**Background**

A magnet shop magnetizes sintered NdFeB discs, 45 mm in diameter and 20 mm thick, through their thickness. It owns a capacitor-discharge magnetizer and a water chiller. It needs a water-cooled magnetizing fixture: a pulse coil with an open bore, on a trolley that can be wheeled up to the magnetizer. Fixtures are built to order, 40 a year.

**Goals**

- At least 3 T throughout the disc in one pulse.
- One shot every 10 s for a full shift. The magnetizer can fire every 4 s, and the fixture must block it before the coil is harmed.
- Discs go in and out with no hand in the bore. At least 10 mm of the disc's height is free to grip.
- A failed coil can be replaced on site, without scrapping the water circuit or the trolley.

**Constraints**

- Magnetizer: 2,000 µF at up to 2,000 V, with a diode that prevents current reversal.
- Its cables: two single cores of 35 mm², 12.5 mm across, with M10 lugs; an earth lead with an M6 ring; a four-pole M12 signal cable with a 24 V, 1 A trip loop and a Pt100 input.
- Water: 2 l/min at 20 °C and 3 bar, in 10 mm hose. Test pressure is 6 bar.
- Leaks and dew must not reach bare live metal.
- Insulation withstands 5 kV for 60 s. The earth path is at most 0.1 Ω. With cables and hoses fitted, a 12 mm test finger reaches nothing live; covers need a tool.
- The loading surface is 650 to 800 mm above the floor.
- Floor space is at most 450 x 550 mm with the castors at any angle, cables and hoses apart.
- Mass is at most 30 kg. The trolley must not tip on a 10° slope.

# The design

**What the pulse asks for**

The bank holds ½ x 2,000 µF x (2,000 V)² = 4 kJ. All of it ends as heat, so one shot in 10 s is 400 W. Three tesla decides the type of coil. Iron saturates near 2 T, so an iron yoke would add weight and little field at the top of the pulse. I choose an air-cored solenoid, and keep it close round the disc.

Sixty turns, 64 mm long and 90 mm in mean diameter, give B = µ0NI/√(l² + D²) = 0.68 mT per ampere. At about 220 µH the bank drives V√(C/L) = 6.0 kA without losses, and about 5.8 kA with them. That makes 3.9 T. I expect eddy currents in nearby metal to leave about 3.6 T, which still has to be measured.

The magnetic pressure is B²/2µ0, about 5.2 MPa at 3.6 T. I design for 5.5 MPa; the full 3.9 T would make 6.1 MPa.

**Getting heat out without live water**

Hollow conductor with water inside cools best, but puts the chiller's water at 2,000 V. A layer-wound coil of solid wire keeps the water apart. The same copper section would be wire 4.2 mm square, with about 14 turns in a layer and so five layers. Heat from the middle would have to cross several films of insulation.

I wind copper strip 29 x 0.6 mm on edge to the coolers instead, so heat runs along solid copper to the coil's faces. One wide spiral would leave an end in the bore. Two spirals of 30 turns, joined at the bore by a crossover strip, bring both ends outside. A 4 mm G10 separator holds them apart against their mutual pull.

The strip is 17.4 mm² and 17 m long: about 17 mΩ cold, 20 mΩ warm, and 2.7 kg. One shot warms it by 4,000/(2.7 x 385), about 4 K. The rms current is √(400/0.02) = 141 A, or 8 A/mm².

A slit copper plate with a soldered 8 x 1 mm tube lies on each face, behind a 0.5 mm silicone pad. Each pad passes 200 W through the 5,700 mm² or so where winding and plate overlap, a drop of 9 K at 2 W/mK. The 0.5 mm of film and resin over the strip's edge adds 88 K at plain epoxy's 0.2 W/mK. The water warms by 3 K. I estimate 75 °C at the hottest turn, which needs a filled resin that isn't in the model yet. An 80 °C switch and a Pt100 lie between the spirals, farthest from the coolers.

The pads are dry and the cooling plates only clamped, so a failed coil lifts out once the upper cooler is off, and both coolers are used again. Potting the coolers in would conduct better, but they would be scrapped with the coil.

**Holding the coil together**

Cast epoxy carries the swelling of the winding to two glass-epoxy casing rings, 156 mm outside and 142 mm inside. The notches for leads and probes leave 27 of each ring's 32 mm of length. Mean hoop stress there is 5.5 x 71/7 x 32/27 = 66 MPa, or 73 MPa at 6.1, against my limit of 100 MPa. The square notch corners see more, 360 times an hour. Their peak stress and fatigue must be worked out, and the corners rounded if need be, before a pulse test proves them.

G10 cheeks 15 mm thick and four M8 bolts clamp the stack. At 5 N m, over and above the lock nut's drag, each bolt pulls about 3 kN. The sleeves round the bolts are 70 mm long in a gap of 71 mm, so the clamp reaches the coil first.

**No closed turn of metal**

Any metal ring round the coil is a shorted secondary. The cooling plates are therefore slit, and a plastic union joins their tubes. The steel deck has a 140 mm hole and a 10 mm slit to the rear. The upper rear rail is parted at the same place, and the lower cheek splices the deck across it. The box has four posts and two rails running front to back, with no ring at the top. Its panels are 6 mm phenolic laminate. A fully welded deck and frame would be simpler and stiffer, but would close a turn right under the winding.

One long loop remains, through the legs and lower frame. I estimate 2.9 kA in it and a 360 N push each shot. The welds' fatigue must still be worked out, and an insulating joint put into each rear leg if they can't bear it.

**Loading without a hand in the bore**

Tongs from above would have to pull a fresh magnet from deep in the bore. I use an ejector pushed up from below instead. An acetal nest runs in a 56 mm liner with 0.5 mm of play. Its 80 mm stroke brings the nest's rim above the top plate, and the disc stands 20 - 8 = 12 mm out of it. At the bottom the disc's middle is 1 mm above the coil's, so the pulse pulls it down into the nest. A loose lid catches splinters.

**Terminals, water and earth**

Two 16 x 4 mm copper busbars run forward to M10 terminals on a laminate block. They are taped all the way through the box, and 8 mm drains lie at the water joints. Cleats hold the cables, and with the block they close the front of a stainless guard. The smallest air gap there is from a bolt head to the guard's inside at 43 mm. The head is at 32.9 mm, and at about 36 mm with a 3 mm cable lug under it, which leaves 7 mm.

A flash to the guard could empty the bank through about 10 mΩ, which is 4,000/0.01 = 0.4 million A²s. The guard's earth wire is 6 mm², good for about 0.7 million; 4 mm² would bear only 0.33 million.

**Making forty a year**

No piece earns a mould or a die. The trolley is 25 x 25 x 3 mm angle, sawn, welded and painted, with a laser-cut 4 mm deck. Panels, cheeks, terminal block and cleats are routed or milled from sheet, so inside corners are round. Liner, nest, lid and rod are turned acetal. Former, casing and sleeves start as wound glass-epoxy tube. Busbars and guard are cut flat and bent.

I buy the castors, push-in fittings, union, switch, sensor, M12 socket, knob and fasteners.

**Order of assembly**

1. Weld and paint the trolley; fit the earth wires and the terminal block.
2. Braze the strips to the crossover, wind them, and braze on the busbars before the last turn is laid. Add separator, former, tape, probes and casing, then pot under vacuum.
3. Solder and leak-test the coolers.
4. Stack lower cheek, sleeves, lower cooler, pad, coil, pad, upper cooler and upper cheek; bolt through the deck.
5. Connect the busbars, fit cleats and liner, and wire the socket through the rear panel.
6. Close the box, earth and fit the guard, then add hose and ejector.

**Check against the brief**

- Field of 3 T throughout the disc: about 3.6 T estimated in the middle, 3.5 T at the disc's top; to be tested.
- One shot in 10 s: not shown; 75 °C estimated, 5 K under the switch's 80 °C. The resin must be chosen and the sum redone; then to be tested.
- Overheating: at one shot in 4 s I expect the switch to open with the hottest turn just under 100 °C. That margin is thin, and the magnetizer must never fire faster. The heat limit of film and resin has yet to be set. To be tested.
- Hands out of the bore, 10 mm of grip: met, 12 mm; one hand has to hold the ejector up meanwhile.
- Coil replaceable: met. Its leads and socket come out with it, without unsoldering.
- Magnetizer connections: met, with M10 terminals, a cleat for 12.5 mm cable, an M6 earth stud and an M12 socket.
- Water at 6 bar: fittings take 10 mm hose, which is rated lowest, at 8 bar, and tube stress is only 0.6 x 3/1 = 1.8 MPa; soft copper yields at 33 MPa or more. A flow of 2 l/min takes about 0.1 of the 3 bar. Leak-tightness is to be tested.
- Leaks and dew: to be tested. Tape, drains and terminals outside the box should keep water off live metal, provided the tape is whole.
- 5 kV and 0.1 Ω: to be tested on every unit.
- Test finger: met; the deck slit is 10 mm, and the gap over the cleats 3 mm, both under 12 mm. Every cover is screwed on.
- Loading height: met, 720 mm.
- Floor space: met, about 382 x 450 mm with the castors swung outward.
- Mass: about 22 kg estimated; to be weighed.
- Tipping: with the wheels swung inward the half-track is 110 mm. With the centre of mass near 520 mm, it tips at atan(110/520) = 12°. To be tested. The margin is small, so it should be pushed low and lengthwise.

The guard's earth wire also needs discipline. Its slack lets the guard come off still earthed, but must be tied back under the deck before the next shot.

design.py (build123d, millimetres) builds the pieces and their assembly, and ends with product, the parts list, where each made piece names the folder of its shop programs. Its other words: bodies: what moves as one, the first standing still; joins: how the copies of a body hold; joints: a tree, each at 0 in the pose drawn; after: joints that move first; holds_by: the pair that keeps a setting, or hand, or load; loose: taken away before the rest moves; flexible: thin and springy; stops: copies that meet at the end of a range; rolls: how it runs on the floor; order: each copy with the way it comes from, and how far; show: about six seconds of the product at work; along: threaded on before the wire is fixed; tube: a soft hose that may be pinched shut; prop: only held or worked on; part_of: the larger machine; in_place: wound, tied or threaded where it sits; yearly: how many are made in a year; spec: the ratings, loads, sizes and flows of such a product; harnesses: wires and cables with their ends, holds and runs, cut to length. Part 1 of 2:

FILE: design.py
"""Water-cooled axial magnetizing fixture on a trolley: 3.6 T in a 56 bore from a 2000 V, 4 kJ pulse."""
from math import radians, tan

from build123d import *


# Screws, ISO metric coarse: M4 holds the guard and the tie mounts, M5 the blocks, M6 the panels, M8 the coil, M10 the cable lugs.
# Those in steel and brass go in with thread locker, unless they have a lock nut or a spring or toothed washer.
CLEAR = {4: 4.5, 5: 5.5, 6: 7.5, 8: 9, 10: 11}  # M6 wide, for a welded frame
WASHER = {5: (5.3, 10, 1), 6: (6.4, 12, 1.6), 8: (8.4, 16, 1.6), 10: (10.5, 20, 2)}  # ISO 7089: bore, outside, thickness
WIDE_WASHER = (15, 5.3, 1.2)  # ISO 7093 M5: outside, bore, thickness
NUT = {6: (10, 5.2), 8: (13, 6.8), 10: (16, 8.4)}  # ISO 4032: flats, height
BUTTON = {4: (7.6, 2.2, 2.5), 5: (9.5, 2.75, 3), 6: (10.5, 3.3, 4)}  # ISO 7380: head, height, key
SPRING_WASHER_T = 0.5  # DIN 137, pressed flat
CLINCH_HOLE = 8.7  # for M6 self-clinching nuts
BLIND = 15  # depth of blind M5 holes
DRILL_POINT = 118

# Trolley
ANGLE, ANGLE_T = 25, 3  # drawn without its root radius
STAND_W, STAND_D, STAND_Y, LEG_L = 310, 410, -53, 495
DECK_T, DECK_GAP, DECK_R = 4, 4, 3  # the gap clears the angle's 3.5 root radius
DRAIN_D, DRAIN_Y, UNION_DRAIN_Y = 8, -108, -32  # under the water joints
# Deck and rear rail are both parted behind the coil, so that they are no shorted turn; the lower cheek splices them.
DECK_HOLE, DECK_SLIT = 140, 10
HALF_RAIL_L = (STAND_W - DECK_SLIT) / 2
EARTH_DROP, STUD_L, STUD_FOOT = 60, 16, 1  # the magnetizer's earth lead goes on a rear leg
CASTOR_W, CASTOR_L, CASTOR_T, CASTOR_HOLES = 50, 66, 2.5, (35, 48)
CASTOR_H, CROWN_Z, WHEEL_D, WHEEL_W, AXLE_D, TRAIL = 70, 62, 50, 20, 8, 20
UPPER_Z = CASTOR_H + ANGLE + LEG_L
DECK_Z = UPPER_Z + ANGLE_T + DECK_T

# Box
TOP_W, TOP_D, PANEL_T, PANEL_GAP = 300, 290, 6, 0.5
FRAME_W, FRAME_D, FRAME_H = 288, 276, 117  # four posts and two rails, so no steel ring round the top
TOP_SCREW_X, TOP_SCREW_Y = 130, 121
PANEL_SCREW_IN, PANEL_SCREW_H = 13, 50
BORE_Y, BORE_D = 57, 60
HOSE_X, HOSE_H, HOSE_D, HOSE_BORE, HOSE_HOLE = 97, 38, 10, 7, 11
NOTCH_W, NOTCH_H, NOTCH_R = 118, 28, 5  # way out for the busbars and their block
SOCKET_X, SOCKET_H, SOCKET_HOLE, SOCKET_HOLE_FLAT, SOCKET_HOLE_R = 105, 70, 16.5, 7, 4  # D-hole for the signal socket
GUARD_W, GUARD_L, GUARD_H, GUARD_T, GUARD_R, GUARD_FOOT = 152, 109, 45, 2, 2, 12
GUARD_SCREW_X, GUARD_SCREW_PITCH = 82, 56
LABEL_W, LABEL_L, LABEL_T, LABEL_Y = 80, 50, 0.2, -202
FRONT_Y = -FRAME_D / 2 - PANEL_T
GUARD_Y = FRONT_Y - 2 * PANEL_GAP - GUARD_L / 2
END_PANEL_W, PANEL_H = FRAME_W - 2 * PANEL_GAP, FRAME_H - 2 * PANEL_GAP
TOP_Z = DECK_Z + FRAME_H

# The coil has 220 uH and 20 milliohm: 2000 uF at 2000 V drive 5.8 kA, which give 3.6 T net of eddy currents; one shot in 10 s.
# With 2 l/min of water at 20 C its hottest turn runs at 75 C; fired every 4 s, it is just under 100 C when the switch opens.
# Coil: two flat spirals with a separator between them, joined at the bore by the crossover
TURNS, STRIP, PULSE_VOLTS, MEAN_WATTS, RMS_AMPS = 30, (29, 0.6), 2000, 400, 140  # turns of each spiral
SPIRAL_L, WINDING_BORE, WINDING_D, SEPARATOR_D, SEPARATOR_T = 30, 68.6, 112, 113, 4  # the film stands 0.5 over each edge of the strip
FORMER_D, SPIGOT_D, PLAY, CROSSOVER_L, CROSSOVER_ARC = 67, 64, 0.2, 62, 350
CASING_BORE, CASING_D, WINDOW_W, WINDOW_H, PROBE_WINDOW = 142, 156, 66, 10, 24
PROBE_FROM, PROBE_TO, PROBE_Y, PROBE_W, PROBE_T, PROBE_SLOT, PROBE_PINS = 42, 84, 6, 6, 3.5, 7, 3
THERMAL_PAD_D, THERMAL_PAD_T = 160, 0.5
CHEEK_W, CHEEK_D, CHEEK_T, CHEEK_R, GROOVE_W, GROOVE_DEPTH = 180, 160, 15, 8, 9, 8.5
TIE_X, TIE_Y, TIE_L, SLEEVE_D, SLEEVE_WALL = 75, 60, 120, 16, 3.5
COIL_L = 2 * SPIRAL_L + SEPARATOR_T

# Two coolers, one on each face
PLATE_D, PLATE_BORE, PLATE_T, SLIT = 140, 72, 3, 3
TUBE_D, TUBE_WALL, TUBE_R, LOOP_R, RISER_Y, CROSS_Y = 8, 1, 16, 50, -78, -96
UNION_D, UNION_L, UNION_GRIP = 15, 38, 17  # push-in for 8 tube
PORT_W, PORT_L, PORT_H, PORT_SCREW_PITCH, SOLDER_DEPTH, SOLDER_PLAY = 25, 32, 50, 16, 9, 0.1
PORT_Y = -78  # leaves a finger 22 between the front panel and each fitting's release ring
G14_D, G14_PITCH, G14_DEPTH = 13.16, 1.337, 17  # ISO 228 G1/4
FITTING_L, FITTING_THREAD, FITTING_GRIP = 22, 8, 18  # push-in for 10 tube
PLATE_Z = COIL_L / 2 + THERMAL_PAD_T  # these three count from the coil's middle
CHEEK_Z = PLATE_Z + PLATE_T
TUBE_Z = CHEEK_Z + TUBE_D / 2
SLEEVE_L = 2 * CHEEK_Z - 1  # short, so that the bolts, at 5 N m, squeeze the coil
COIL_H = CHEEK_Z + CHEEK_T
COIL_Z = DECK_Z + COIL_H
FORMER_L = 2 * (COIL_H - 1)

# Terminals for M10 lugs on 35 mm2 cable
BAR_T, BAR_R, BAR_W, BAR_X, TAB_H, DROP_Y, FLARE_Y, FLARE_L, PAD_W, PAD_END = 4, 4, 16, 22, 30, -125, -150, 30, 24, 14
TAPE_T, TAPE_FROM, TAPE_TO = 1, -66, -205  # from inside the potting to under the guard
TERMINAL_X, TERMINAL_Y, BAR_SCREW_Y, FLOAT = 28, -180, -158, 2  # a potted bar may land 2 off its place, either way
BLOCK_W, BLOCK_FRONT, BLOCK_REAR, BLOCK_T, BLOCK_R = 114, -247, -132, 20, 5
REBATE_L, REBATE_DEPTH = 18, 2  # under the tape; bare copper is 32 or more of surface from the other pole and from the deck
BLOCK_SCREW_X, BLOCK_SCREW_PITCH = 49, 46
NUT_POCKET, POCKET_R, TIP_D, TIP_DEPTH = (24, 16.3), 4.5, 10 + 2 * FLOAT, 15.5
CLEAT_W, CLEAT_L, CLEAT_T, CABLE_W, CABLE_GRIP, CBORE_D, CBORE_DEPTH = 144, 20, 10, 13, 12, 12, 3
CLEAT_Y = BLOCK_FRONT + CLEAT_L / 2

# Wiring
SOCKET_FLAT, SOCKET_THREAD, SOCKET_L, SOCKET_BACK, SOCKET_PCD = 6.7, 11, 22, 10, 5  # lengths count from the flange's face
TAG_D, TAG_DROP, SPADE_W, SPADE_T, SPADE_L = 22, 17, 6.3, 0.8, 9  # earth tag under that flange, with a spade to IEC 61210
LUG_D, LUG_T, LUG_L, BARREL_D, BARREL_L = 11, 1, 16, 5.6, 6  # DIN 46234 6-6
GUARD_STUD_Y, GUARD_STUD_H, BOND_STUD_X, SHELL_STUD_Y = -205, 31, -35, 112  # earth studs, masked for painting; one wire on each
GROMMET_X, GROMMET_Y, GROMMET_HOLE, GROMMET_BORE, GROMMET_D, GROMMET_LIP = -65.5, -160, 12, 6, 15, 2  # the bare hole passes a crimped lug
MOUNT_L, MOUNT_W, MOUNT_FOOT, BRIDGE_X, BRIDGE_L, BRIDGE_H, BRIDGE_SLOT = 20, 10, 2.5, 10, 8, 6, (5.2, 2)  # cable tie mounts
BOND_D, BOND_X, BOND_Y, BOND_PITCH, BOND_W = 4.8, 0, -180, 55, 40  # the guard's earth wire lies in a flat hairpin under the deck
BOND_TURN_X, BOND_DIP = 115, 28  # it dips, to go square through the grommet
LEAD_D, LEAD_X, LEAD_Y, LEAD_PITCH = 3.2, 112, 15, 35  # the probes' leads run on the deck beside the coil
BOW_X, BOW_Y, FORK_L, BOOT_L = 126, 78, 20, 20  # their slack bows outward, clear of the socket's earth wire

# Bore
LINER_D, LINER_BORE, EDGE = BORE_D - 0.5, 56, 0.5  # the liner grows 0.3 when hot
LINER_L, COLLAR_D, COLLAR_PLAY = FRAME_H + PANEL_T, 68, 1.5
BLANK_D, BLANK_H, BLANK_RISE = 45, 20, 1  # the magnet that it works on
NEST_D, NEST_FLOOR, POCKET_D, POCKET_H = LINER_BORE - 0.5, 20, BLANK_D + 0.5, 8
LID_D, LID_H, LID_POCKET, LID_LIFT, BLANK_LIFT = 54, 18, 11, 50, 25
# The ejector is pushed up from under the deck, and brings the work out above the top plate.
NEST_LIFT, ROD_D, ROD_HOLE = 80, 20, 20.5
SPINDLE_D, SPINDLE_PITCH, SPINDLE_L, RELIEF_D, RELIEF_W = 16, 2, 19, 13, 4  # M16, into the nest
KNOB_D, KNOB_H, HUB_D, HUB_H, KNOB_STUD, KNOB_HOLE = 50, 14, 28, 10, 16, 22  # on an M8 stud
COLLAR_FROM, COLLAR_TO = 2 * COIL_H, FRAME_H - COLLAR_PLAY
NEST_H = NEST_FLOOR + POCKET_H
LINER_FLOOR = COIL_H + BLANK_RISE - BLANK_H / 2 - NEST_FLOOR
ROD_L = LINER_FLOOR + NEST_LIFT
NEST_Z = DECK_Z + LINER_FLOOR

SIDES = (-1, 1)
UP = (Align.CENTER, Align.CENTER, Align.MIN)
DOWN = (Align.CENTER, Align.CENTER, Align.MAX)


def corners(x, y, middle=0):
    return [(i * x, middle + j * y) for j in SIDES for i in SIDES]


# Hole patterns on the deck and the terminal block, in the product's x and y
TIE_HOLES = corners(TIE_X, TIE_Y, BORE_Y)
PORT_BLOCKS = [(i * HOSE_X, PORT_Y) for i in SIDES]
PORT_HOLES = corners(HOSE_X, PORT_SCREW_PITCH / 2, PORT_Y)
DRAINS = [*[(i * HOSE_X, DRAIN_Y) for i in SIDES], (LOOP_R, UNION_DRAIN_Y)]
GUARD_HOLES = corners(GUARD_SCREW_X, GUARD_SCREW_PITCH / 2, GUARD_Y)
BLOCK_HOLES = corners(BLOCK_SCREW_X, BLOCK_SCREW_PITCH / 2, TERMINAL_Y)
BOND_MOUNTS = [(BOND_X + i * BOND_PITCH, BOND_Y + j * BOND_W) for i, j in ((0, 0), (1, 0), (1, 1), (0, 1))]
LEAD_MOUNTS = [(LEAD_X, LEAD_Y + j * LEAD_PITCH) for j in (0, 1)]
M4_HOLES = GUARD_HOLES + BOND_MOUNTS + LEAD_MOUNTS
TERMINALS = [(i * TERMINAL_X, TERMINAL_Y) for i in SIDES]
BAR_HOLES = [(i * TERMINAL_X, BAR_SCREW_Y) for i in SIDES]
CLEAT_HOLES = [(i * BLOCK_SCREW_X, CLEAT_Y) for i in (-1, 0, 1)]
TOP_HOLES = corners(TOP_SCREW_X, TOP_SCREW_Y)
END_PANEL_HOLES = [(i * (FRAME_W / 2 - PANEL_SCREW_IN), PANEL_SCREW_H) for i in SIDES]
SIDE_PANEL_HOLES = [(i * (FRAME_D / 2 - PANEL_SCREW_IN), PANEL_SCREW_H) for i in SIDES]
HOSE_HOLES = [(i * HOSE_X, HOSE_H) for i in SIDES]
POST_L = FRAME_H - ANGLE_T
TOP_RAIL_X = (FRAME_W - ANGLE) / 2


def holes(d, points):
    with Locations(*points):
        Circle(d / 2, mode=Mode.SUBTRACT)


def drilled(d, depth):
    """A blind hole with the drill's point, down from z = 0."""
    with BuildPart() as hole:
        with BuildSketch(Plane.XZ):
            Polygon((0, 0), (0, -depth - d / 2 / tan(radians(DRILL_POINT / 2))), (d / 2, -depth), (d / 2, 0), align=None)
        revolve(axis=Axis.Z)
    return hole.part


def make_ring(outside, bore, length):
    with BuildPart() as ring:
        Cylinder(outside / 2, length, align=UP)
        Hole(bore / 2)
    return ring.part


# Trolley and box frame: all but the top rails of one angle, which lies along z with its heel on the axis

def make_angle(length):
    with BuildPart() as angle:
        with BuildSketch():
            Rectangle(ANGLE, ANGLE_T, align=Align.MIN)
            Rectangle(ANGLE_T, ANGLE, align=Align.MIN)
        extrude(amount=length)
    return angle.part


def make_rail(length):
    bar = make_angle(length)
    with BuildPart() as rail:
        add(bar)
        split(bisect_by=Plane((0, 0, 0), z_dir=(-1, 0, 1)))
        split(bisect_by=Plane((0, 0, length), z_dir=(-1, 0, -1)))
    return rail.part


def make_long_rail():
    return make_rail(STAND_D)


def make_cross_rail():
    return make_rail(STAND_W)


def make_half_rail():  # mitred at both ends, so that it serves on either side
    return make_rail(HALF_RAIL_L)


def make_leg():
    return make_angle(LEG_L)


def make_post():
    bar = make_angle(POST_L)
    with BuildPart() as post:
        add(bar)
        with Locations(Pos(PANEL_SCREW_IN, 0, PANEL_SCREW_H) * Rot(X=90), Pos(0, PANEL_SCREW_IN, PANEL_SCREW_H) * Rot(Y=-90)):
            Hole(CLINCH_HOLE / 2)
    return post.part


def make_top_rail():
    """Flat bar that lies on two posts."""
    with BuildPart() as rail:
        Box(ANGLE, FRAME_D, ANGLE_T, align=UP)
        with Locations(*[(TOP_SCREW_X - TOP_RAIL_X, j * TOP_SCREW_Y) for j in SIDES]):
            Hole(CLINCH_HOLE / 2)
    return rail.part


def make_deck(tapped=True):
    inset = 2 * (ANGLE_T + DECK_GAP)
    with BuildPart() as deck:
        with BuildSketch():
            with Locations((0, STAND_Y)):
                RectangleRounded(STAND_W - inset, STAND_D - inset, DECK_R)
            with Locations((0, BORE_Y)):
                Circle(DECK_HOLE / 2, mode=Mode.SUBTRACT)
                Rectangle(DECK_SLIT, STAND_D, align=(Align.CENTER, Align.MIN), mode=Mode.SUBTRACT)
            holes(CLEAR[8], TIE_HOLES)
            holes(CLEAR[5], PORT_HOLES + BLOCK_HOLES)
            holes(DRAIN_D, DRAINS)
            holes(GROMMET_HOLE, [(GROMMET_X, GROMMET_Y)])
            if tapped:
                holes(4, M4_HOLES)
        extrude(amount=DECK_T)
    return deck.part


# Panels and guard

def make_top_plate():
    with BuildPart() as plate:
        with BuildSketch():
            Rectangle(TOP_W, TOP_D)
            holes(BORE_D, [(0, BORE_Y)])
            holes(CLEAR[6], TOP_HOLES)
        extrude(amount=PANEL_T)
    return plate.part


def make_front_panel():
    with BuildPart() as panel:
        with BuildSketch():
            with Locations((0, FRAME_H / 2)):
                Rectangle(END_PANEL_W, PANEL_H)
            RectangleRounded(NOTCH_W, 2 * NOTCH_H, NOTCH_R, mode=Mode.SUBTRACT)
            holes(CLEAR[6], END_PANEL_HOLES)
            holes(HOSE_HOLE, HOSE_HOLES)
        extrude(amount=PANEL_T)
    return panel.part


def make_rear_panel():
    """The flat in the socket's hole keeps it from turning and twisting its leads."""
    with BuildPart() as panel:
        with BuildSketch(mode=Mode.PRIVATE) as seat:
            Circle(SOCKET_HOLE / 2)
            split(bisect_by=Plane.XZ.offset(-SOCKET_HOLE_FLAT))
            fillet(seat.vertices().group_by(Axis.Y)[-1], SOCKET_HOLE_R)
        with BuildSketch():
            with Locations((0, FRAME_H / 2)):
                Rectangle(END_PANEL_W, PANEL_H)
            holes(CLEAR[6], END_PANEL_HOLES)
            with Locations((SOCKET_X, SOCKET_H)):
                add(seat.sketch, mode=Mode.SUBTRACT)
        extrude(amount=PANEL_T)
    return panel.part


def make_side_panel():
    with BuildPart() as panel:
        with BuildSketch():
            with Locations((0, FRAME_H / 2)):
                Rectangle(FRAME_D + 2 * PANEL_T, PANEL_H)
            holes(CLEAR[6], SIDE_PANEL_HOLES)
        extrude(amount=PANEL_T)
    return panel.part


def make_guard():
    wall, toe, low, high = (GUARD_W - GUARD_T) / 2, GUARD_W / 2 + GUARD_FOOT, GUARD_T / 2, GUARD_H - GUARD_T / 2
    with BuildPart() as guard:
        with BuildLine(Plane.XZ):
            FilletPolyline((-toe, low), (-wall, low), (-wall, high), (wall, high), (wall, low), (toe, low), radius=GUARD_R + GUARD_T / 2)
        with BuildSketch(Plane.YZ.offset(-toe)):
            Rectangle(GUARD_L, GUARD_T, align=(Align.CENTER, Align.MIN))
        sweep()
        with Locations(*corners(GUARD_SCREW_X, GUARD_SCREW_PITCH / 2)):
            Hole(CLEAR[4] / 2)
    return guard.part


# Coil, about its own middle

def make_former():
    """Its spigots centre the pads and the cheeks on the coil, and give the liner one unbroken bore."""
    with BuildPart() as former:
        Cylinder(FORMER_D / 2, COIL_L)
        Cylinder((SPIGOT_D - PLAY) / 2, FORMER_L)
        Hole(BORE_D / 2)
    return former.part


def make_crossover():
    """The first turn, as wide as both spirals: one strip is brazed to each of its ends before they are wound."""
    with BuildPart() as turn:
        with BuildSketch(Plane.XZ), Locations(((FORMER_D + PLAY) / 2, 0)):
            Rectangle(STRIP[1], CROSSOVER_L, align=(Align.MIN, Align.CENTER))
        revolve(axis=Axis.Z, revolution_arc=CROSSOVER_ARC)
    return turn.part


def make_separator():
    """Two of these half discs hold the spirals apart against their pull. The switch and the sensor lie in the slots of one."""
    with BuildPart() as half:
        with BuildSketch():
            Circle(SEPARATOR_D / 2)
            Circle(WINDING_BORE / 2, mode=Mode.SUBTRACT)
            split(bisect_by=Plane.YZ.offset(PLAY / 2))
            with Locations(*[((PROBE_FROM + PROBE_TO) / 2, j * PROBE_Y) for j in SIDES]):
                SlotCenterToCenter(PROBE_TO - PROBE_FROM - PROBE_W, PROBE_SLOT, mode=Mode.SUBTRACT)
        extrude(amount=SEPARATOR_T / 2, both=True)
    return half.part


def make_winding():
    """The upper spiral, whose end runs off at a tangent to the left; turned over, it is the lower one."""
    with BuildPart() as winding:
        with BuildSketch(Plane.XY.offset(SEPARATOR_T / 2)):
            Circle(WINDING_D / 2)
            Rectangle(BAR_X + BAR_W / 2, WINDING_D / 2, align=Align.MAX)
            Circle(WINDING_BORE / 2, mode=Mode.SUBTRACT)
        extrude(amount=SPIRAL_L)
    return winding.part


def busbar_line(side):
    """Middle of the bar as (y, z): tab on the strip, out through the casing, over the lower tube, down to the terminal block."""
    tab, low = -(WINDING_D + BAR_T) / 2, BLOCK_T + BAR_T / 2 - COIL_H
    return [(tab, -side * TAB_H), (tab, 0), (DROP_Y, 0), (DROP_Y, low), (FLARE_Y, low)]


def busbar_pad(side, wrap=0):
    """The bolt has its float along the bar in this slot, and across it in the nut's pocket."""
    bar, pad, neck, half = side * BAR_X, side * TERMINAL_X, BAR_W / 2 + wrap, PAD_W / 2 + wrap
    end = TERMINAL_Y - BORE_Y - PAD_END
    with BuildSketch() as outline:
        Polygon((bar + neck, FLARE_Y), (bar - neck, FLARE_Y), (pad - half, FLARE_Y - FLARE_L),
                (pad - half, end), (pad + half, end), (pad + half, FLARE_Y - FLARE_L), align=None)
        fillet(outline.vertices().group_by(Axis.Y)[0], BAR_R)
        with Locations((pad, TERMINAL_Y - BORE_Y)):
            SlotCenterToCenter(2 * FLOAT, CLEAR[10], rotation=90, mode=Mode.SUBTRACT)
        holes(5 + 2 * FLOAT, [(pad, BAR_SCREW_Y - BORE_Y)])
    return outline.sketch


def make_busbar(side, wrap=0):
    line, pad = busbar_line(side), busbar_pad(side, wrap)
    with BuildPart() as bar:
        with BuildLine():
            FilletPolyline([(side * BAR_X, y, z) for y, z in line], radius=BAR_R + BAR_T / 2)
        with BuildSketch(Plane((side * BAR_X, *line[0]))):
            Rectangle(BAR_W + 2 * wrap, BAR_T + 2 * wrap)
        sweep()
        with BuildSketch(Plane.XY.offset(BLOCK_T - COIL_H - wrap)):
            add(pad)
        extrude(amount=BAR_T + 2 * wrap)
    return bar.part


def make_bar_tape(side):
    """Wound on after brazing; it leaves no bare copper in the box."""
    wrapped, bar = make_busbar(side, TAPE_T), make_busbar(side)
    with BuildPart() as tape:
        add(wrapped)
        split(bisect_by=Plane((0, TAPE_FROM, 0), z_dir=(0, -1, 0)))
        split(bisect_by=Plane((0, TAPE_TO, 0), z_dir=(0, 1, 0)))
        add(bar, mode=Mode.SUBTRACT)
    return tape.part


def make_left_busbar():
    return make_busbar(-1)


def make_right_busbar():
    return make_busbar(1)


def make_casing_ring():
    """One goes on from each end and takes the hoop load of one spiral; their notches let the busbars and probes out, and the air."""
    with BuildPart() as ring:
        Cylinder(CASING_D / 2, COIL_L / 2, align=UP)
        Hole(CASING_BORE / 2)
        Box(WINDOW_W, CASING_D, WINDOW_H, align=(Align.CENTER, Align.MAX, Align.CENTER), mode=Mode.SUBTRACT)
        Box(CASING_D, PROBE_WINDOW, WINDOW_H, mode=Mode.SUBTRACT)
    return ring.part


def make_potting():
    embedded = [*[turn * half for half in (make_casing_ring(), make_winding()) for turn in (Pos(), Rot(Y=180))],
                *[make(i) for make in (make_busbar, make_bar_tape) for i in SIDES], *[Pos(Y=j * PROBE_Y) * make_probe() for j in SIDES]]
    with BuildPart() as potting:
        Cylinder(CASING_D / 2, COIL_L)
        Hole(WINDING_BORE / 2)
        Cylinder(SEPARATOR_D / 2, SEPARATOR_T, mode=Mode.SUBTRACT)  # the resin in the separator's slots is left out
        add(embedded, mode=Mode.SUBTRACT)
    return potting.part


def make_thermal_pad():
    """Glass-reinforced silicone, 2 W/mK and 7 kV, laid on dry."""
    return make_ring(THERMAL_PAD_D, SPIGOT_D, THERMAL_PAD_T)


def make_cheek():
    with BuildPart() as cheek:
        with BuildSketch():
            RectangleRounded(CHEEK_W, CHEEK_D, CHEEK_R)
            Circle(SPIGOT_D / 2, mode=Mode.SUBTRACT)
            holes(CLEAR[8], corners(TIE_X, TIE_Y))
        extrude(amount=-CHEEK_T)
        with BuildSketch():  # groove for the cooling tube
            with Locations((0, -CHEEK_D / 2)):
                SlotCenterToCenter(CHEEK_D, 2 * LOOP_R + GROOVE_W, rotation=90)
                SlotCenterToCenter(CHEEK_D, 2 * LOOP_R - GROOVE_W, rotation=90, mode=Mode.SUBTRACT)
        extrude(amount=-GROOVE_DEPTH, mode=Mode.SUBTRACT)
    return cheek.part


def make_sleeve():
    return make_ring(SLEEVE_D, SLEEVE_D - 2 * SLEEVE_WALL, SLEEVE_L)


# Coolers

def make_cooling_plate():
    """Slit, so that it is no shorted turn."""
    with BuildPart() as plate:
        with BuildSketch():
            Circle(PLATE_D / 2)
            Circle(PLATE_BORE / 2, mode=Mode.SUBTRACT)
            Rectangle(SLIT, PLATE_D, align=(Align.CENTER, Align.MAX), mode=Mode.SUBTRACT)
        extrude(amount=PLATE_T)
    return plate.part


def tube_path(level):
    """From the union round one face to its port: the upper tube (1) to the left one, the lower (-1) under the busbars to the right."""
    z, start = level * TUBE_Z, level * (UNION_L / 2 - UNION_GRIP)
    x, end, port = -level * HOSE_X, PORT_Y + PORT_L / 2 - SOLDER_DEPTH - BORE_Y, HOSE_H - COIL_H
    with BuildLine() as path:
        FilletPolyline((LOOP_R, RISER_Y, start), (LOOP_R, RISER_Y, z), (LOOP_R, 0, z), radius=TUBE_R)
        ThreePointArc((LOOP_R, 0, z), (0, LOOP_R, z), (-LOOP_R, 0, z))
        FilletPolyline((-LOOP_R, 0, z), (-LOOP_R, CROSS_Y, z), (x, CROSS_Y, port), (x, end, port), radius=TUBE_R)
    return path.wire()


def make_pipe(path, outside, bore):
    with BuildPart() as pipe:
        with BuildSketch(Plane(path @ 0, z_dir=path % 0)):
            Circle(outside / 2)
            Circle(bore / 2, mode=Mode.SUBTRACT)
        sweep(path=path)
    return pipe.part


def make_lower_cooling_tube():
    return make_pipe(tube_path(-1), TUBE_D, TUBE_D - 2 * TUBE_WALL)


def make_upper_cooling_tube():
    return make_pipe(tube_path(1), TUBE_D, TUBE_D - 2 * TUBE_WALL)


def make_port_block():
    """G1/4 port in front, the tube's solder socket behind. Its two screws earth its cooler, by toothed washers under the deck."""
    port, socket, screw = drilled(G14_D, G14_DEPTH), drilled(TUBE_D + SOLDER_PLAY, SOLDER_DEPTH), drilled(5, BLIND)
    with BuildPart() as block:
        Box(PORT_W, PORT_L, PORT_H, align=UP)
        with Locations(Pos(0, -PORT_L / 2, HOSE_H) * Rot(X=90)):
            add(port, mode=Mode.SUBTRACT)
            Hole((TUBE_D - 2 * TUBE_WALL) / 2)
        add(Pos(0, PORT_L / 2, HOSE_H) * Rot(X=-90) * socket, mode=Mode.SUBTRACT)
        with GridLocations(0, PORT_SCREW_PITCH, 1, 2):
            add(Rot(X=180) * screw, mode=Mode.SUBTRACT)
    return block.part


# Terminals

def make_terminal_block():
    """Its wide front and the cleats on it shut the guard's open end."""
    screw = drilled(5, BLIND)
    with BuildPart() as block:
        with BuildSketch() as outline:
            with Locations((0, BLOCK_FRONT)):
                Rectangle(BLOCK_W, BLOCK_REAR - BLOCK_FRONT, align=(Align.CENTER, Align.MIN))
                Rectangle(CLEAT_W, CLEAT_L, align=(Align.CENTER, Align.MIN))
            fillet(outline.vertices(), BLOCK_R)
        extrude(amount=-BLOCK_T)
        with Locations((0, BLOCK_REAR)):
            Box(BLOCK_W, 2 * REBATE_L, REBATE_DEPTH, align=DOWN, mode=Mode.SUBTRACT)
        with BuildSketch():  # keeps the M10 nuts from turning
            with Locations(*TERMINALS):
                RectangleRounded(*NUT_POCKET, POCKET_R)
        extrude(amount=-NUT[10][1], mode=Mode.SUBTRACT)
        with Locations(*TERMINALS):
            Hole(TIP_D / 2, TIP_DEPTH)
        with Locations(*[Pos(p) for p in BAR_HOLES + CLEAT_HOLES], *[Pos(x, y, -BLOCK_T) * Rot(X=180) for x, y in BLOCK_HOLES]):
            add(screw, mode=Mode.SUBTRACT)
    return block.part


def make_cable_cleat():
    """Two of these squeeze the magnetizer's 12.5 cables, in line with their lugs."""
    with BuildPart() as cleat:
        with BuildSketch():
            RectangleRounded(CLEAT_W, CLEAT_L, BLOCK_R)
        extrude(amount=CLEAT_T)
        with BuildSketch(Plane.XZ):
            with Locations(*[(x, 0) for x, _ in TERMINALS]):
                SlotOverall(CABLE_W, CABLE_GRIP)
        extrude(amount=CLEAT_L, both=True, mode=Mode.SUBTRACT)
        with Locations(*[(x, 0, CLEAT_T) for x, _ in CLEAT_HOLES]):
            CounterBoreHole(CLEAR[5] / 2, CBORE_D / 2, CBORE_DEPTH)
    return cleat.part


# Bore

def make_liner():
    """Its floor puts the blank just above the coil's middle, so that the pulse pulls it down into the nest."""
    with BuildPart() as liner:
        Cylinder(LINER_D / 2, LINER_L, align=UP)
        chamfer(liner.edges().sort_by(Axis.Z)[0], EDGE)
        with Locations((0, 0, COLLAR_FROM)):  # trapped between the upper cheek and the top plate
            Cylinder(COLLAR_D / 2, COLLAR_TO - COLLAR_FROM, align=UP)
        with Locations((0, 0, LINER_L)):
            CounterBoreHole(ROD_HOLE / 2, LINER_BORE / 2, LINER_L - LINER_FLOOR)
        chamfer(liner.edges().group_by(Axis.Z)[-1].sort_by(SortBy.RADIUS)[0], EDGE)
    return liner.part


def make_cup(outside, height, depth):
    with BuildPart() as cup:
        Cylinder(outside / 2, height, align=UP)
        with Locations((0, 0, height)):
            Hole(POCKET_D / 2, depth)
        chamfer(cup.edges().group_by(Axis.Z)[0] + cup.edges().group_by(Axis.Z)[-1], 2 * EDGE)
    return cup.part


def make_nest():
    """Shallow, so that the magnet stands 12 proud and is taken by its sides."""
    cup = make_cup(NEST_D, NEST_H, POCKET_H)
    with BuildPart() as nest:
        add(cup)
        Hole(SPINDLE_D / 2)
    return nest.part


def make_nest_lid():
    """Drops over the blank, and catches splinters."""
    return make_cup(LID_D, LID_H, LID_POCKET)


def make_ejector_rod():
    tapped = drilled(8, KNOB_HOLE)
    with BuildPart() as rod:
        with Locations((0, 0, RELIEF_W)):
            Cylinder(SPINDLE_D / 2, SPINDLE_L - RELIEF_W, align=UP)
        chamfer(rod.edges().sort_by(Axis.Z)[-1], 3 * EDGE)
        Cylinder(RELIEF_D / 2, RELIEF_W, align=UP)
        Cylinder(ROD_D / 2, ROD_L, align=DOWN)
        add(Pos(Z=-ROD_L) * Rot(X=180) * tapped, mode=Mode.SUBTRACT)
    return rod.part


# Bought parts

def hexagon(flats, height):
    with BuildPart() as prism:
        with BuildSketch():
            RegularPolygon(flats / 2, 6, major_radius=False)
        extrude(amount=height)
    return prism.part


def make_button_screw(d, length):
    head, height, key = BUTTON[d]
    socket = Pos(Z=height / 3) * hexagon(key, height)
    with BuildPart() as screw:
        with BuildSketch(Plane.XZ):
            with BuildLine():
                Polyline((0.6 * key, height), (0, height), (0, -length), (d / 2, -length), (d / 2, 0), (head / 2, 0), (head / 2, height / 6))
                RadiusArc((head / 2, height / 6), (0.6 * key, height), -0.55 * head)
            make_face()
        revolve(axis=Axis.Z)
        add(socket, mode=Mode.SUBTRACT)
    return screw.part


def make_tie_bolt():
    socket = Pos(Z=4) * hexagon(6, 4)
    with BuildPart() as bolt:
        Cylinder(13 / 2, 8, align=UP)
        Cylinder(8 / 2, TIE_L, align=DOWN)
        add(socket, mode=Mode.SUBTRACT)
    return bolt.part


def make_terminal_bolt():
    head = hexagon(NUT[10][0], 6.4)
    with BuildPart() as bolt:
        add(head)
        Cylinder(10 / 2, 20, align=DOWN)
    return bolt.part


def make_nut(d, flats=None, height=None):
    body = hexagon(flats or NUT[d][0], height or NUT[d][1])
    with BuildPart() as nut:
        add(body)
        Hole(d / 2)
    return nut.part


def make_lock_nut():
    nut = make_nut(8)
    with BuildPart() as locking:
        add(nut)
        Cylinder(12 / 2, 9.2, align=UP)
        Hole(8 / 2)
    return locking.part


def make_clinch_nut():
    with BuildPart() as nut:
        Cylinder(11 / 2, 4, align=UP)
        Cylinder(CLINCH_HOLE / 2, 0.9, align=DOWN)
        Hole(6 / 2)
    return nut.part


def make_washer(d):
    bore, outside, thickness = WASHER[d]
    return make_ring(outside, bore, thickness)


def make_spring_washer(d):
    bore, outside, _ = WASHER[d]
    return make_ring(outside, bore, SPRING_WASHER_T)


def make_earth_stud():
    with BuildPart() as stud:
        Cylinder(12 / 2, STUD_FOOT, align=UP)
        Cylinder(6 / 2, STUD_L, align=UP)
    return stud.part


def make_earth_lug():
    with BuildPart() as lug:
        Cylinder(LUG_D / 2, LUG_T, align=UP)
        Box(LUG_L, BARREL_D, LUG_T, align=(Align.MIN, Align.CENTER, Align.MIN))
        with BuildSketch(Plane.YZ.offset(LUG_L)):
            with Locations((0, (BARREL_D + LUG_T) / 2)):
                Circle(BARREL_D / 2)
        extrude(amount=-BARREL_L)
        Hole(WASHER[6][0] / 2)
    return lug.part


def make_earth_tag():
    """Lies under the signal socket's flange, and earths its shell."""
    with BuildPart() as tag:
        Cylinder(TAG_D / 2, SPADE_T, align=UP)
        Box(SPADE_W, TAG_DROP, SPADE_T, align=(Align.CENTER, Align.MAX, Align.MIN))
        with Locations((0, -TAG_DROP, SPADE_T)):
            Box(SPADE_W, SPADE_T, SPADE_L + SPADE_T, align=DOWN)
        Hole((16 + PLAY) / 2)
    return tag.part


def make_cable_tie_mount():
    """The wires lie along x on its bridge, clear of the screw's head."""
    with BuildPart() as mount:
        with BuildSketch(), Locations((BRIDGE_X / 2, 0)):
            RectangleRounded(MOUNT_L, MOUNT_W, 1)
        extrude(amount=MOUNT_FOOT)
        with BuildSketch(Plane.XZ), Locations((BRIDGE_X, MOUNT_FOOT)):
            Rectangle(BRIDGE_L, BRIDGE_H - MOUNT_FOOT, align=(Align.CENTER, Align.MIN))
            Rectangle(*BRIDGE_SLOT, align=(Align.CENTER, Align.MIN), mode=Mode.SUBTRACT)
        extrude(amount=MOUNT_W / 4, both=True)
        Hole(CLEAR[4] / 2)
    return mount.part


def make_fitting():
    body = hexagon(17, 10)
    with BuildPart() as fitting:
        add(body)
        Cylinder(16 / 2, FITTING_L, align=UP)
        Cylinder(G14_D / 2, FITTING_THREAD, align=DOWN)
        with Locations((0, 0, FITTING_L)):
            CounterBoreHole(HOSE_BORE / 2, HOSE_D / 2, FITTING_GRIP)
    return fitting.part


def make_union():
    """Its plastic body parts the two coolers, so that tubes and deck close no circuit."""
    with BuildPart() as union:
        Cylinder(UNION_D / 2, UNION_L)
        with Locations(*[Rot(X=turn) * Pos(Z=UNION_L / 2) for turn in (0, 180)]):
            CounterBoreHole(TUBE_D / 2 - TUBE_WALL, TUBE_D / 2, UNION_GRIP)
    return union.part


def make_grommet():
    with BuildPart() as grommet:
        Cylinder(GROMMET_D / 2, GROMMET_LIP, align=UP)
        Cylinder(GROMMET_HOLE / 2, DECK_T + GROMMET_LIP, align=DOWN)
        with Locations((0, 0, -DECK_T)):
            Cone(GROMMET_HOLE / 2, GROMMET_HOLE / 2 + EDGE, GROMMET_LIP, align=DOWN)
        Hole(GROMMET_BORE / 2)
    return grommet.part


def make_knob():
    with BuildPart() as knob:
        with Locations((0, 0, -HUB_H)):
            Cylinder(KNOB_D / 2, KNOB_H, align=DOWN)
        fillet(knob.edges().filter_by(GeomType.CIRCLE), 6)
        Cylinder(HUB_D / 2, HUB_H, align=DOWN)
        Cylinder(8 / 2, KNOB_STUD, align=UP)
    return knob.part


def make_hose():
    """Shipped as a loop; the fitter cuts it and couples both ends to the chiller's lines, outside the box. Heights count from the ports."""
    end = PORT_Y - PORT_L / 2 - FITTING_L + FITTING_GRIP
    slack = [(-104, -212, 0), (-108, -275, -6), (-98, -308, -36), (-62, -322, -58), (20, -308, -42), (63, -280, -13), (87, -232, 1)]
    with BuildLine() as path:
        Line((-HOSE_X, end), (-HOSE_X, FRONT_Y))
        Spline((-HOSE_X, FRONT_Y, 0), *slack, (HOSE_X, FRONT_Y, 0), tangents=[(0, -1, 0), (0, 1, 0)])
        Line((HOSE_X, FRONT_Y), (HOSE_X, end))
    return make_pipe(path.wire(), HOSE_D, HOSE_BORE)


def make_label():
    with BuildPart() as label:
        with BuildSketch():
            RectangleRounded(LABEL_W, LABEL_L, 3)
        extrude(amount=LABEL_T)
    return label.part


def make_probe():
    """A flat thermal switch or sensor, at the tip of the sleeve that insulates it and its two leads."""
    with BuildPart() as probe:
        with BuildSketch(), Locations(((PROBE_FROM + PROBE_TO) / 2, 0)):
            Rectangle(PROBE_TO - PROBE_FROM, PROBE_W)
        extrude(amount=PROBE_T / 2, both=True)
        fillet(probe.edges().filter_by(Axis.Z).group_by(Axis.X)[0], 2.5)
    return probe.part


def make_signal_socket():
    """M12 x 1 male, four pins with solder cups, IEC 61076-2-101. Its M16 x 1.5 thread goes through the panel from inside, so it stays with the coil."""
    flange = Pos(Z=-4) * hexagon(19, 4)
    with BuildPart() as socket:
        Cylinder(16 / 2, SOCKET_THREAD, align=UP)
        split(bisect_by=Plane.XZ.offset(-SOCKET_FLAT))
        add(flange)
        Cylinder(10 / 2, SOCKET_BACK - 3, align=DOWN)
        Cylinder(12 / 2, SOCKET_L, align=UP)
        with Locations((0, 0, SOCKET_L)):
            Hole(8.2 / 2, 10)
        with Locations((0, 0, -SOCKET_BACK)), PolarLocations(SOCKET_PCD / 2, 4, 45):
            Cylinder(1 / 2, SOCKET_BACK + SOCKET_L - 3, align=UP)
    return socket.part


def make_blank():
    with BuildPart() as blank:
        Cylinder(BLANK_D / 2, BLANK_H, align=UP)
    return blank.part


def make_castor_plate():
    with BuildPart() as plate:
        with BuildSketch(Plane.XY.offset(CASTOR_H)):
            RectangleRounded(CASTOR_W, CASTOR_L, 4)
            with GridLocations(*CASTOR_HOLES, 2, 2):
                SlotOverall(10, 7, rotation=90, mode=Mode.SUBTRACT)
        extrude(amount=-CASTOR_T)
        with Locations((0, 0, CASTOR_H)):  # ball race, dished from above
            Cylinder(20, CASTOR_H - CROWN_Z, align=DOWN)
            Hole(17, CASTOR_T)
    return plate.part


def make_castor_fork(brake=False):
    axle, inside = WHEEL_D / 2, WHEEL_W / 2 + 1
    with BuildPart() as fork:
        with Locations((0, 0, CROWN_Z)):
            Cylinder(22, 6, align=DOWN)
        with BuildSketch(Plane.YZ.offset(inside), Plane.YZ.offset(-inside - CASTOR_T)):
            Polygon((-17, CROWN_Z - 6), (TRAIL - 7, axle - 4), (TRAIL + 8, axle), (17, CROWN_Z - 6), align=None)
            with Locations((TRAIL, axle)):
                Circle(8.5)
        extrude(amount=CASTOR_T)
        with Locations((0, TRAIL, axle)):
            Cylinder(AXLE_D / 2, WHEEL_W + 12, rotation=(0, 90, 0))
        if brake:
            with Locations((0, 0, CROWN_Z - 6)):
                Box(WHEEL_W, 60, CASTOR_T, align=(Align.CENTER, Align.MIN, Align.MIN))
    return fork.part


def make_castor_wheel():
    with BuildPart() as wheel:
        Cylinder(WHEEL_D / 2, WHEEL_W)
        fillet(wheel.edges().filter_by(GeomType.CIRCLE), 3)
        Hole(AXLE_D / 2 + 0.1)
    return wheel.part


# Places

def at(origin, z, x=None):
    return Location(Plane(origin, x_dir=x, z_dir=z))


def round_frame(width, depth, y, z):
    """The corners of a frame, anticlockwise from the front left; each one's x and y point inward."""
    return [Pos(i * width / 2, y + j * depth / 2, z) * Rot(Z=90 * k) for k, (i, j) in enumerate([(-1, -1), (1, -1), (1, 1), (-1, 1)])]


def on_deck(points, height=0):
    return [Pos(x, y, DECK_Z + height) for x, y in points]


def under_deck(points):
    return [Pos(x, y, DECK_Z - DECK_T) * Rot(X=180) for x, y in points]


def over_washer(d, places):
    return [place * Pos(Z=WASHER[d][2]) for place in places]


COIL = Pos(0, BORE_Y, COIL_Z)
FLIP = Rot(Y=180)
RAILS = [corner * at((0, 0, 0), (1, 0, 0), (0, 1, 0)) for z in (CASTOR_H, UPPER_Z) for corner in round_frame(STAND_W, STAND_D, STAND_Y, z)]
CASTORS = corners((STAND_W - CASTOR_W) / 2, (STAND_D - CASTOR_L) / 2, STAND_Y)
WHEELS = [Pos(x, y + TRAIL, WHEEL_D / 2) * Rot(Y=90) for x, y in CASTORS]
FRONT = Pos(0, -FRAME_D / 2, DECK_Z) * Rot(X=90)
REAR = Pos(0, -FRONT_Y, DECK_Z) * Rot(X=90)
FLANKS = [at((i * FRAME_W / 2, 0, DECK_Z), (i, 0, 0), (0, i, 0)) for i in SIDES]
STUDS = [at(((STAND_W - ANGLE) / 2, STAND_Y + STAND_D / 2, UPPER_Z - EARTH_DROP), (0, 1, 0)),  # on a leg
         at((BOND_STUD_X, BOND_Y, DECK_Z - DECK_T), (0, 0, -1), (1, 0, 0)),  # under the deck
         at((GUARD_T - GUARD_W / 2, GUARD_STUD_Y, DECK_Z + GUARD_STUD_H), (1, 0, 0), (0, 1, 0)),  # in the guard
         at((SOCKET_X, SHELL_STUD_Y, DECK_Z), (0, 0, 1), (0, -1, 0))]  # below the socket
STUD_SEATS = [stud * Pos(Z=STUD_FOOT) for stud in STUDS]
LUGS = over_washer(6, STUD_SEATS[1:])
LUG_TOPS = over_washer(6, STUD_SEATS[:1]) + [lug * Pos(Z=LUG_T) for lug in LUGS]
SOCKET = REAR * Pos(SOCKET_X, SOCKET_H, PANEL_T + SPADE_T) * FLIP
MOUNTS = under_deck(BOND_MOUNTS) + [place * Rot(Z=90) for place in on_deck(LEAD_MOUNTS)]
PORTS = [Pos(x, y - PORT_L / 2, DECK_Z + HOSE_H) * Rot(X=90) for x, y in PORT_BLOCKS]
PROBES = [COIL * Pos(Y=j * PROBE_Y) for j in SIDES]
PANEL_SEATS = ([FRONT * Pos(x, y, PANEL_T) for x, y in END_PANEL_HOLES] + [REAR * Pos(x, y) * FLIP for x, y in END_PANEL_HOLES]
               + [flank * Pos(x, y, PANEL_T) for flank in FLANKS for x, y in SIDE_PANEL_HOLES] + on_deck(TOP_HOLES, FRAME_H + PANEL_T))
CLINCH_SEATS = [seat * Pos(Z=-PANEL_T - ANGLE_T) * FLIP for seat in PANEL_SEATS]
BAR_SEATS = on_deck(BAR_HOLES, BLOCK_T + BAR_T)
FIXING_SEATS = over_washer(5, under_deck(BLOCK_HOLES + PORT_HOLES)) + [seat * Pos(Z=WIDE_WASHER[2]) for seat in BAR_SEATS]
CLEAT = Pos(0, CLEAT_Y, DECK_Z + BLOCK_T + CLEAT_T)
CLEAT_SEATS = on_deck(CLEAT_HOLES, BLOCK_T + 2 * CLEAT_T - CBORE_DEPTH)
TIE_SEATS = on_deck(TIE_HOLES, 2 * COIL_H)
TERMINAL_SEATS = on_deck(TERMINALS, BLOCK_T + BAR_T)

if __name__ == "__main__":
    assembly = Compound(children=[
        *[place * make_cross_rail() for place in RAILS[0:6:2]],  # Cross rail
        *[RAILS[6] * Pos(Z=z) * make_half_rail() for z in (0, HALF_RAIL_L + DECK_SLIT)],  # Half rail
        *[place * make_long_rail() for place in RAILS[1::2]],  # Long rail
        *[place * make_leg() for place in round_frame(STAND_W, STAND_D, STAND_Y, CASTOR_H + ANGLE)],  # Leg
        Pos(Z=DECK_Z - DECK_T) * make_deck(),  # Deck-1
        *[place * make_post() for place in round_frame(FRAME_W, FRAME_D, 0, DECK_Z)],  # Post
        *[Pos(i * TOP_RAIL_X, 0, DECK_Z + POST_L) * Rot(Z=90 - 90 * i) * make_top_rail() for i in SIDES],  # Top rail
        *[place * make_clinch_nut() for place in CLINCH_SEATS],  # Clinch nut
        *[place * make_earth_stud() for place in STUDS],  # Earth stud
        *[place * make_washer(6) for place in STUD_SEATS + LUG_TOPS],  # Earth washer
        *[place * make_earth_lug() for place in LUGS],  # Earth lug
        *[place * make_spring_washer(6) for place in over_washer(6, LUG_TOPS)],  # Earth spring washer
        *[place * Pos(Z=SPRING_WASHER_T) * make_nut(6) for place in over_washer(6, LUG_TOPS)],  # Earth nut
        Pos(GROMMET_X, GROMMET_Y, DECK_Z) * make_grommet(),  # Grommet-1
        *[place * make_cable_tie_mount() for place in MOUNTS],  # Cable tie mount
        *[place * Pos(Z=MOUNT_FOOT) * make_button_screw(4, 6) for place in MOUNTS],  # Mount screw
        *[Pos(p) * make_castor_plate() for p in CASTORS[:2]],  # Front castor plate
        *[Pos(p) * make_castor_fork() for p in CASTORS[:2]],  # Front castor fork
        *[place * make_castor_wheel() for place in WHEELS[:2]],  # Front castor wheel
        *[Pos(p) * make_castor_plate() for p in CASTORS[2:]],  # Rear castor plate
        *[Pos(p) * make_castor_fork(brake=True) for p in CASTORS[2:]],  # Rear castor fork
        *[place * make_castor_wheel() for place in WHEELS[2:]],  # Rear castor wheel
        COIL * make_former(),  # Former-1
        COIL * make_crossover(),  # Crossover-1
        *[place * make_separator() for place in (COIL * FLIP, COIL)],  # Separator
        *[place * make_winding() for place in (COIL * FLIP, COIL)],  # Winding
        COIL * make_left_busbar(),  # Left busbar-1
        COIL * make_right_busbar(),  # Right busbar-1
        COIL * make_bar_tape(-1),  # Left bar tape-1
        COIL * make_bar_tape(1),  # Right bar tape-1
        PROBES[0] * make_probe(),  # Thermal switch-1
        PROBES[1] * make_probe(),  # Temperature sensor-1
        *[place * make_casing_ring() for place in (COIL * FLIP, COIL)],  # Casing ring
        COIL * make_potting(),  # Potting-1
        *[place * Pos(Z=COIL_L / 2) * make_thermal_pad() for place in (COIL * FLIP, COIL)],  # Thermal pad
        *[place * Pos(Z=PLATE_Z) * make_cooling_plate() for place in (COIL * FLIP, COIL)],  # Cooling plate
        COIL * make_lower_cooling_tube(),  # Lower cooling tube-1
        COIL * make_upper_cooling_tube(),  # Upper cooling tube-1
        COIL * Pos(LOOP_R, RISER_Y) * make_union(),  # Union-1
        *[place * make_port_block() for place in on_deck(PORT_BLOCKS)],  # Port block
        *[place * make_fitting() for place in PORTS],  # Push-in fitting
        *[place * Pos(Z=-CHEEK_Z) * make_cheek() for place in (COIL, COIL * FLIP)],  # Cheek
        *[place * make_sleeve() for place in on_deck(TIE_HOLES, CHEEK_T)],  # Sleeve
        *[place * make_washer(8) for place in TIE_SEATS + under_deck(TIE_HOLES)],  # Tie washer
        *[place * make_tie_bolt() for place in over_washer(8, TIE_SEATS)],  # Tie bolt
        *[place * make_lock_nut() for place in over_washer(8, under_deck(TIE_HOLES))],  # Tie nut
        Pos(Z=DECK_Z + BLOCK_T) * make_terminal_block(),  # Terminal block-1

        *[place * make_cable_cleat() for place in (CLEAT * FLIP, CLEAT)],  # Cable cleat
        *[place * make_washer(5) for place in CLEAT_SEATS],  # Cleat washer
        *[place * make_button_screw(5, 30) for place in over_washer(5, CLEAT_SEATS)],  # Cleat screw
        *[place * make_nut(10) for place in on_deck(TERMINALS, BLOCK_T - NUT[10][1])],  # Terminal nut
        *[place * make_washer(10) for place in TERMINAL_SEATS],  # Terminal washer
        *[place * make_spring_washer(10) for place in over_washer(10, TERMINAL_SEATS)],  # Spring washer
        *[place * Pos(Z=SPRING_WASHER_T) * make_terminal_bolt() for place in over_washer(10, TERMINAL_SEATS)],  # Terminal bolt
        *[place * make_washer(5) for place in under_deck(BLOCK_HOLES)],  # Fixing washer
        *[place * make_washer(5) for place in under_deck(PORT_HOLES)],  # Toothed washer
        *[place * make_ring(*WIDE_WASHER) for place in BAR_SEATS],  # Wide washer
        *[place * make_button_screw(5, 16) for place in FIXING_SEATS],  # Fixing screw
        Pos(0, BORE_Y, DECK_Z) * make_liner(),  # Liner-1
        Pos(0, BORE_Y, NEST_Z) * make_nest(),  # Nest-1
        Pos(0, BORE_Y, NEST_Z) * make_ejector_rod(),  # Ejector rod-1
        Pos(0, BORE_Y, NEST_Z - ROD_L) * make_knob(),  # Ejector knob-1
        Pos(0, BORE_Y, NEST_Z + NEST_FLOOR) * make_blank(),  # Magnet blank-1
        Pos(0, BORE_Y, NEST_Z + NEST_FLOOR + BLANK_H + LID_H - LID_POCKET) * FLIP * make_nest_lid(),  # Nest lid-1
        FRONT * make_front_panel(),  # Front panel-1
        REAR * make_rear_panel(),  # Rear panel-1
        *[place * make_side_panel() for place in FLANKS],  # Side panel
        Pos(Z=TOP_Z) * make_top_plate(),  # Top plate-1
        *[place * make_washer(6) for place in PANEL_SEATS],  # Panel washer
        *[place * make_button_screw(6, 16) for place in over_washer(6, PANEL_SEATS)],  # Panel screw
        SOCKET * make_signal_socket(),  # Signal socket-1
        SOCKET * make_earth_tag(),  # Earth tag-1
        SOCKET * Pos(Z=SPADE_T + PANEL_T) * make_nut(16, 19, 3),  # Socket nut-1
        Pos(0, GUARD_Y, DECK_Z) * make_guard(),  # Guard-1
        *[place * make_button_screw(4, 6) for place in on_deck(GUARD_HOLES, GUARD_T)],  # Guard screw
        Pos(0, LABEL_Y, DECK_Z + GUARD_H) * make_label(),  # Warning label-1
        Pos(Z=DECK_Z + HOSE_H) * make_hose(),  # Hose-1
    ])


def copies(name, *numbers):
    return [f"{name}-{n}" for n in numbers]


def made(name, material, finish, **more):
    return {name: {"folder": name.lower().replace(" ", "_"), "material": material, "finish": finish, **more}}


def stainless(name):
    return {"bought": name, "material": "stainless steel 304", "finish": "stainless steel"}


def thread(male, d, pitch, z0, z1):
    return [{"male": male, "d": d, "pitch": pitch, "from": [0, 0, z0], "to": [0, 0, z1]}]


def put(names, way, travel=40):
    return {"put": names, "from": way, "travel": travel}


def screwed(kind, way, *numbers):
    return [put(copies(f"{kind} washer", *numbers), way, 10), put(copies(f"{kind} screw", *numbers), way, 30)]


def tie_mounts(way, *numbers):
    return [put(copies(name, *numbers), way, 20) for name in ("Cable tie mount", "Mount screw")]


def clinched(host):
    nuts = [put([f"Clinch nut-{n}"], [round(v) for v in Plane(CLINCH_SEATS[n - 1]).z_dir], 20) for n in CLINCHED[host]]
    return {"group": host.lower(), "steps": [{"put": [host]}, *nuts]}


def earthed(n, way):
    lug = [f"Earth lug-{n - 1}"] if n > 1 else []
    return [put([name], way, 20) for name in [f"Earth washer-{n}", *lug, f"Earth washer-{n + len(STUDS)}", f"Earth spring washer-{n}", f"Earth nut-{n}"]]


def cooler(level, n, port):
    """A plate, its tube and its port block are soldered and tested aside, then laid on along the coil's axis."""
    steps = [{"put": [f"{level} cooling tube-1"]}, put([f"Cooling plate-{n}"], BEHIND, 170),
             put([f"Port block-{port}"], AHEAD), put([f"Push-in fitting-{port}"], AHEAD)]
    return [{"group": f"{level.lower()} cooler", "steps": steps}, put([f"@{level.lower()} cooler"], ABOVE, 130)]


def lug_end(n):
    barrel = LUGS[n - 1] * Pos(LUG_L, 0, (BARREL_D + LUG_T) / 2)
    return {"on": f"Earth stud-{n + 1}", "drawn": f"Earth lug-{n}", "by": "ring M6", "at": barrel.position, "out": Plane(barrel).x_dir}


def probe_end(copy, place):
    return {"on": copy, "by": "lead", "at": (place * Pos(PROBE_TO)).position, "out": RIGHT, "row": BEHIND, "pitch": PROBE_PINS}


def ties(bundle, *numbers, **more):
    places = {n: MOUNTS[n - 1] * Pos(BRIDGE_X, 0, BRIDGE_H + bundle / 2) for n in numbers}
    return {f"tie {n}": {"tie": f"Cable tie mount-{n}", "at": place.position, "along": Plane(place).x_dir, **more} for n, place in places.items()}


def probe_harness():
    """The probes' own leads, twisted in pairs against the pulse's field, in a glass-silicone sleeve. They dip to the deck, so that dew drips off
    ahead of the socket, and bow so that it can be drawn inward. Each solder cup has its shrink tube, under one glue-lined boot."""
    cups = SOCKET * Pos(Z=-SOCKET_BACK)
    pins = {str(n): (cups * Rot(Z=90 * n - 45) * Pos(SOCKET_PCD / 2)).position for n in FOUR}
    fall, rise = [LEAD_X, LEAD_Y, DECK_Z + COIL_H / 2], [BOW_X, BOW_Y, COIL_Z]
    return {"name": "Coil probes", "after": "Panel screw-3",
            "ends": {"switch": probe_end("Thermal switch-1", PROBES[0]), "sensor": probe_end("Temperature sensor-1", PROBES[1]),
                     "socket": {"on": "Signal socket-1", "by": "solder", "at": cups.position, "out": AHEAD, "pins": pins}},
            "holds": {"fork": {"at": [PROBE_TO + FORK_L, BORE_Y, COIL_Z], "along": RIGHT}, **ties(LEAD_D, 5, 6, after="Socket nut-1"),
                      "boot": {"at": (cups * Pos(Z=-BOOT_L)).position, "along": BEHIND}},
            "runs": [*[{"via": [probe, FORK_L + 2, "fork"], "cover": "twisted"} for probe in ("switch", "sensor")],
                     {"via": ["fork", 85, fall, "tie 5", LEAD_PITCH, "tie 6", 100, rise, "boot"], "cover": "white sleeve"},
                     {"via": ["boot", BOOT_L - 1, "socket"], "cover": "shrink"}],
            "wires": [["TRIP_24V", "switch.1", "socket.1", "AWG22 PTFE blue", 1], ["TRIP_RETURN", "switch.2", "socket.2", "AWG22 PTFE blue", 1],
                      ["PT100_A", "sensor.1", "socket.3", "AWG24 PTFE red", 0.001], ["PT100_B", "sensor.2", "socket.4", "AWG24 PTFE white", 0.001]]}


def socket_bond():
    """The socket's metal shell stands in laminate, and its leads come from between the spirals, so it has an earth wire."""
    spade = SOCKET * Pos(0, -TAG_DROP, -SPADE_L)
    return {"name": "Socket bond", "after": "Earth nut-4",
            "ends": {"deck": lug_end(3),
                     "shell": {"on": "Earth tag-1", "by": "spade 6.3", "at": spade.position, "out": AHEAD, "row": RIGHT, "after": "Socket nut-1"}},
            "runs": [["deck", 90, "shell"]],
            "wires": [["PE", "deck.1", "shell.1", "4 mm2 flex green-yellow"]]}
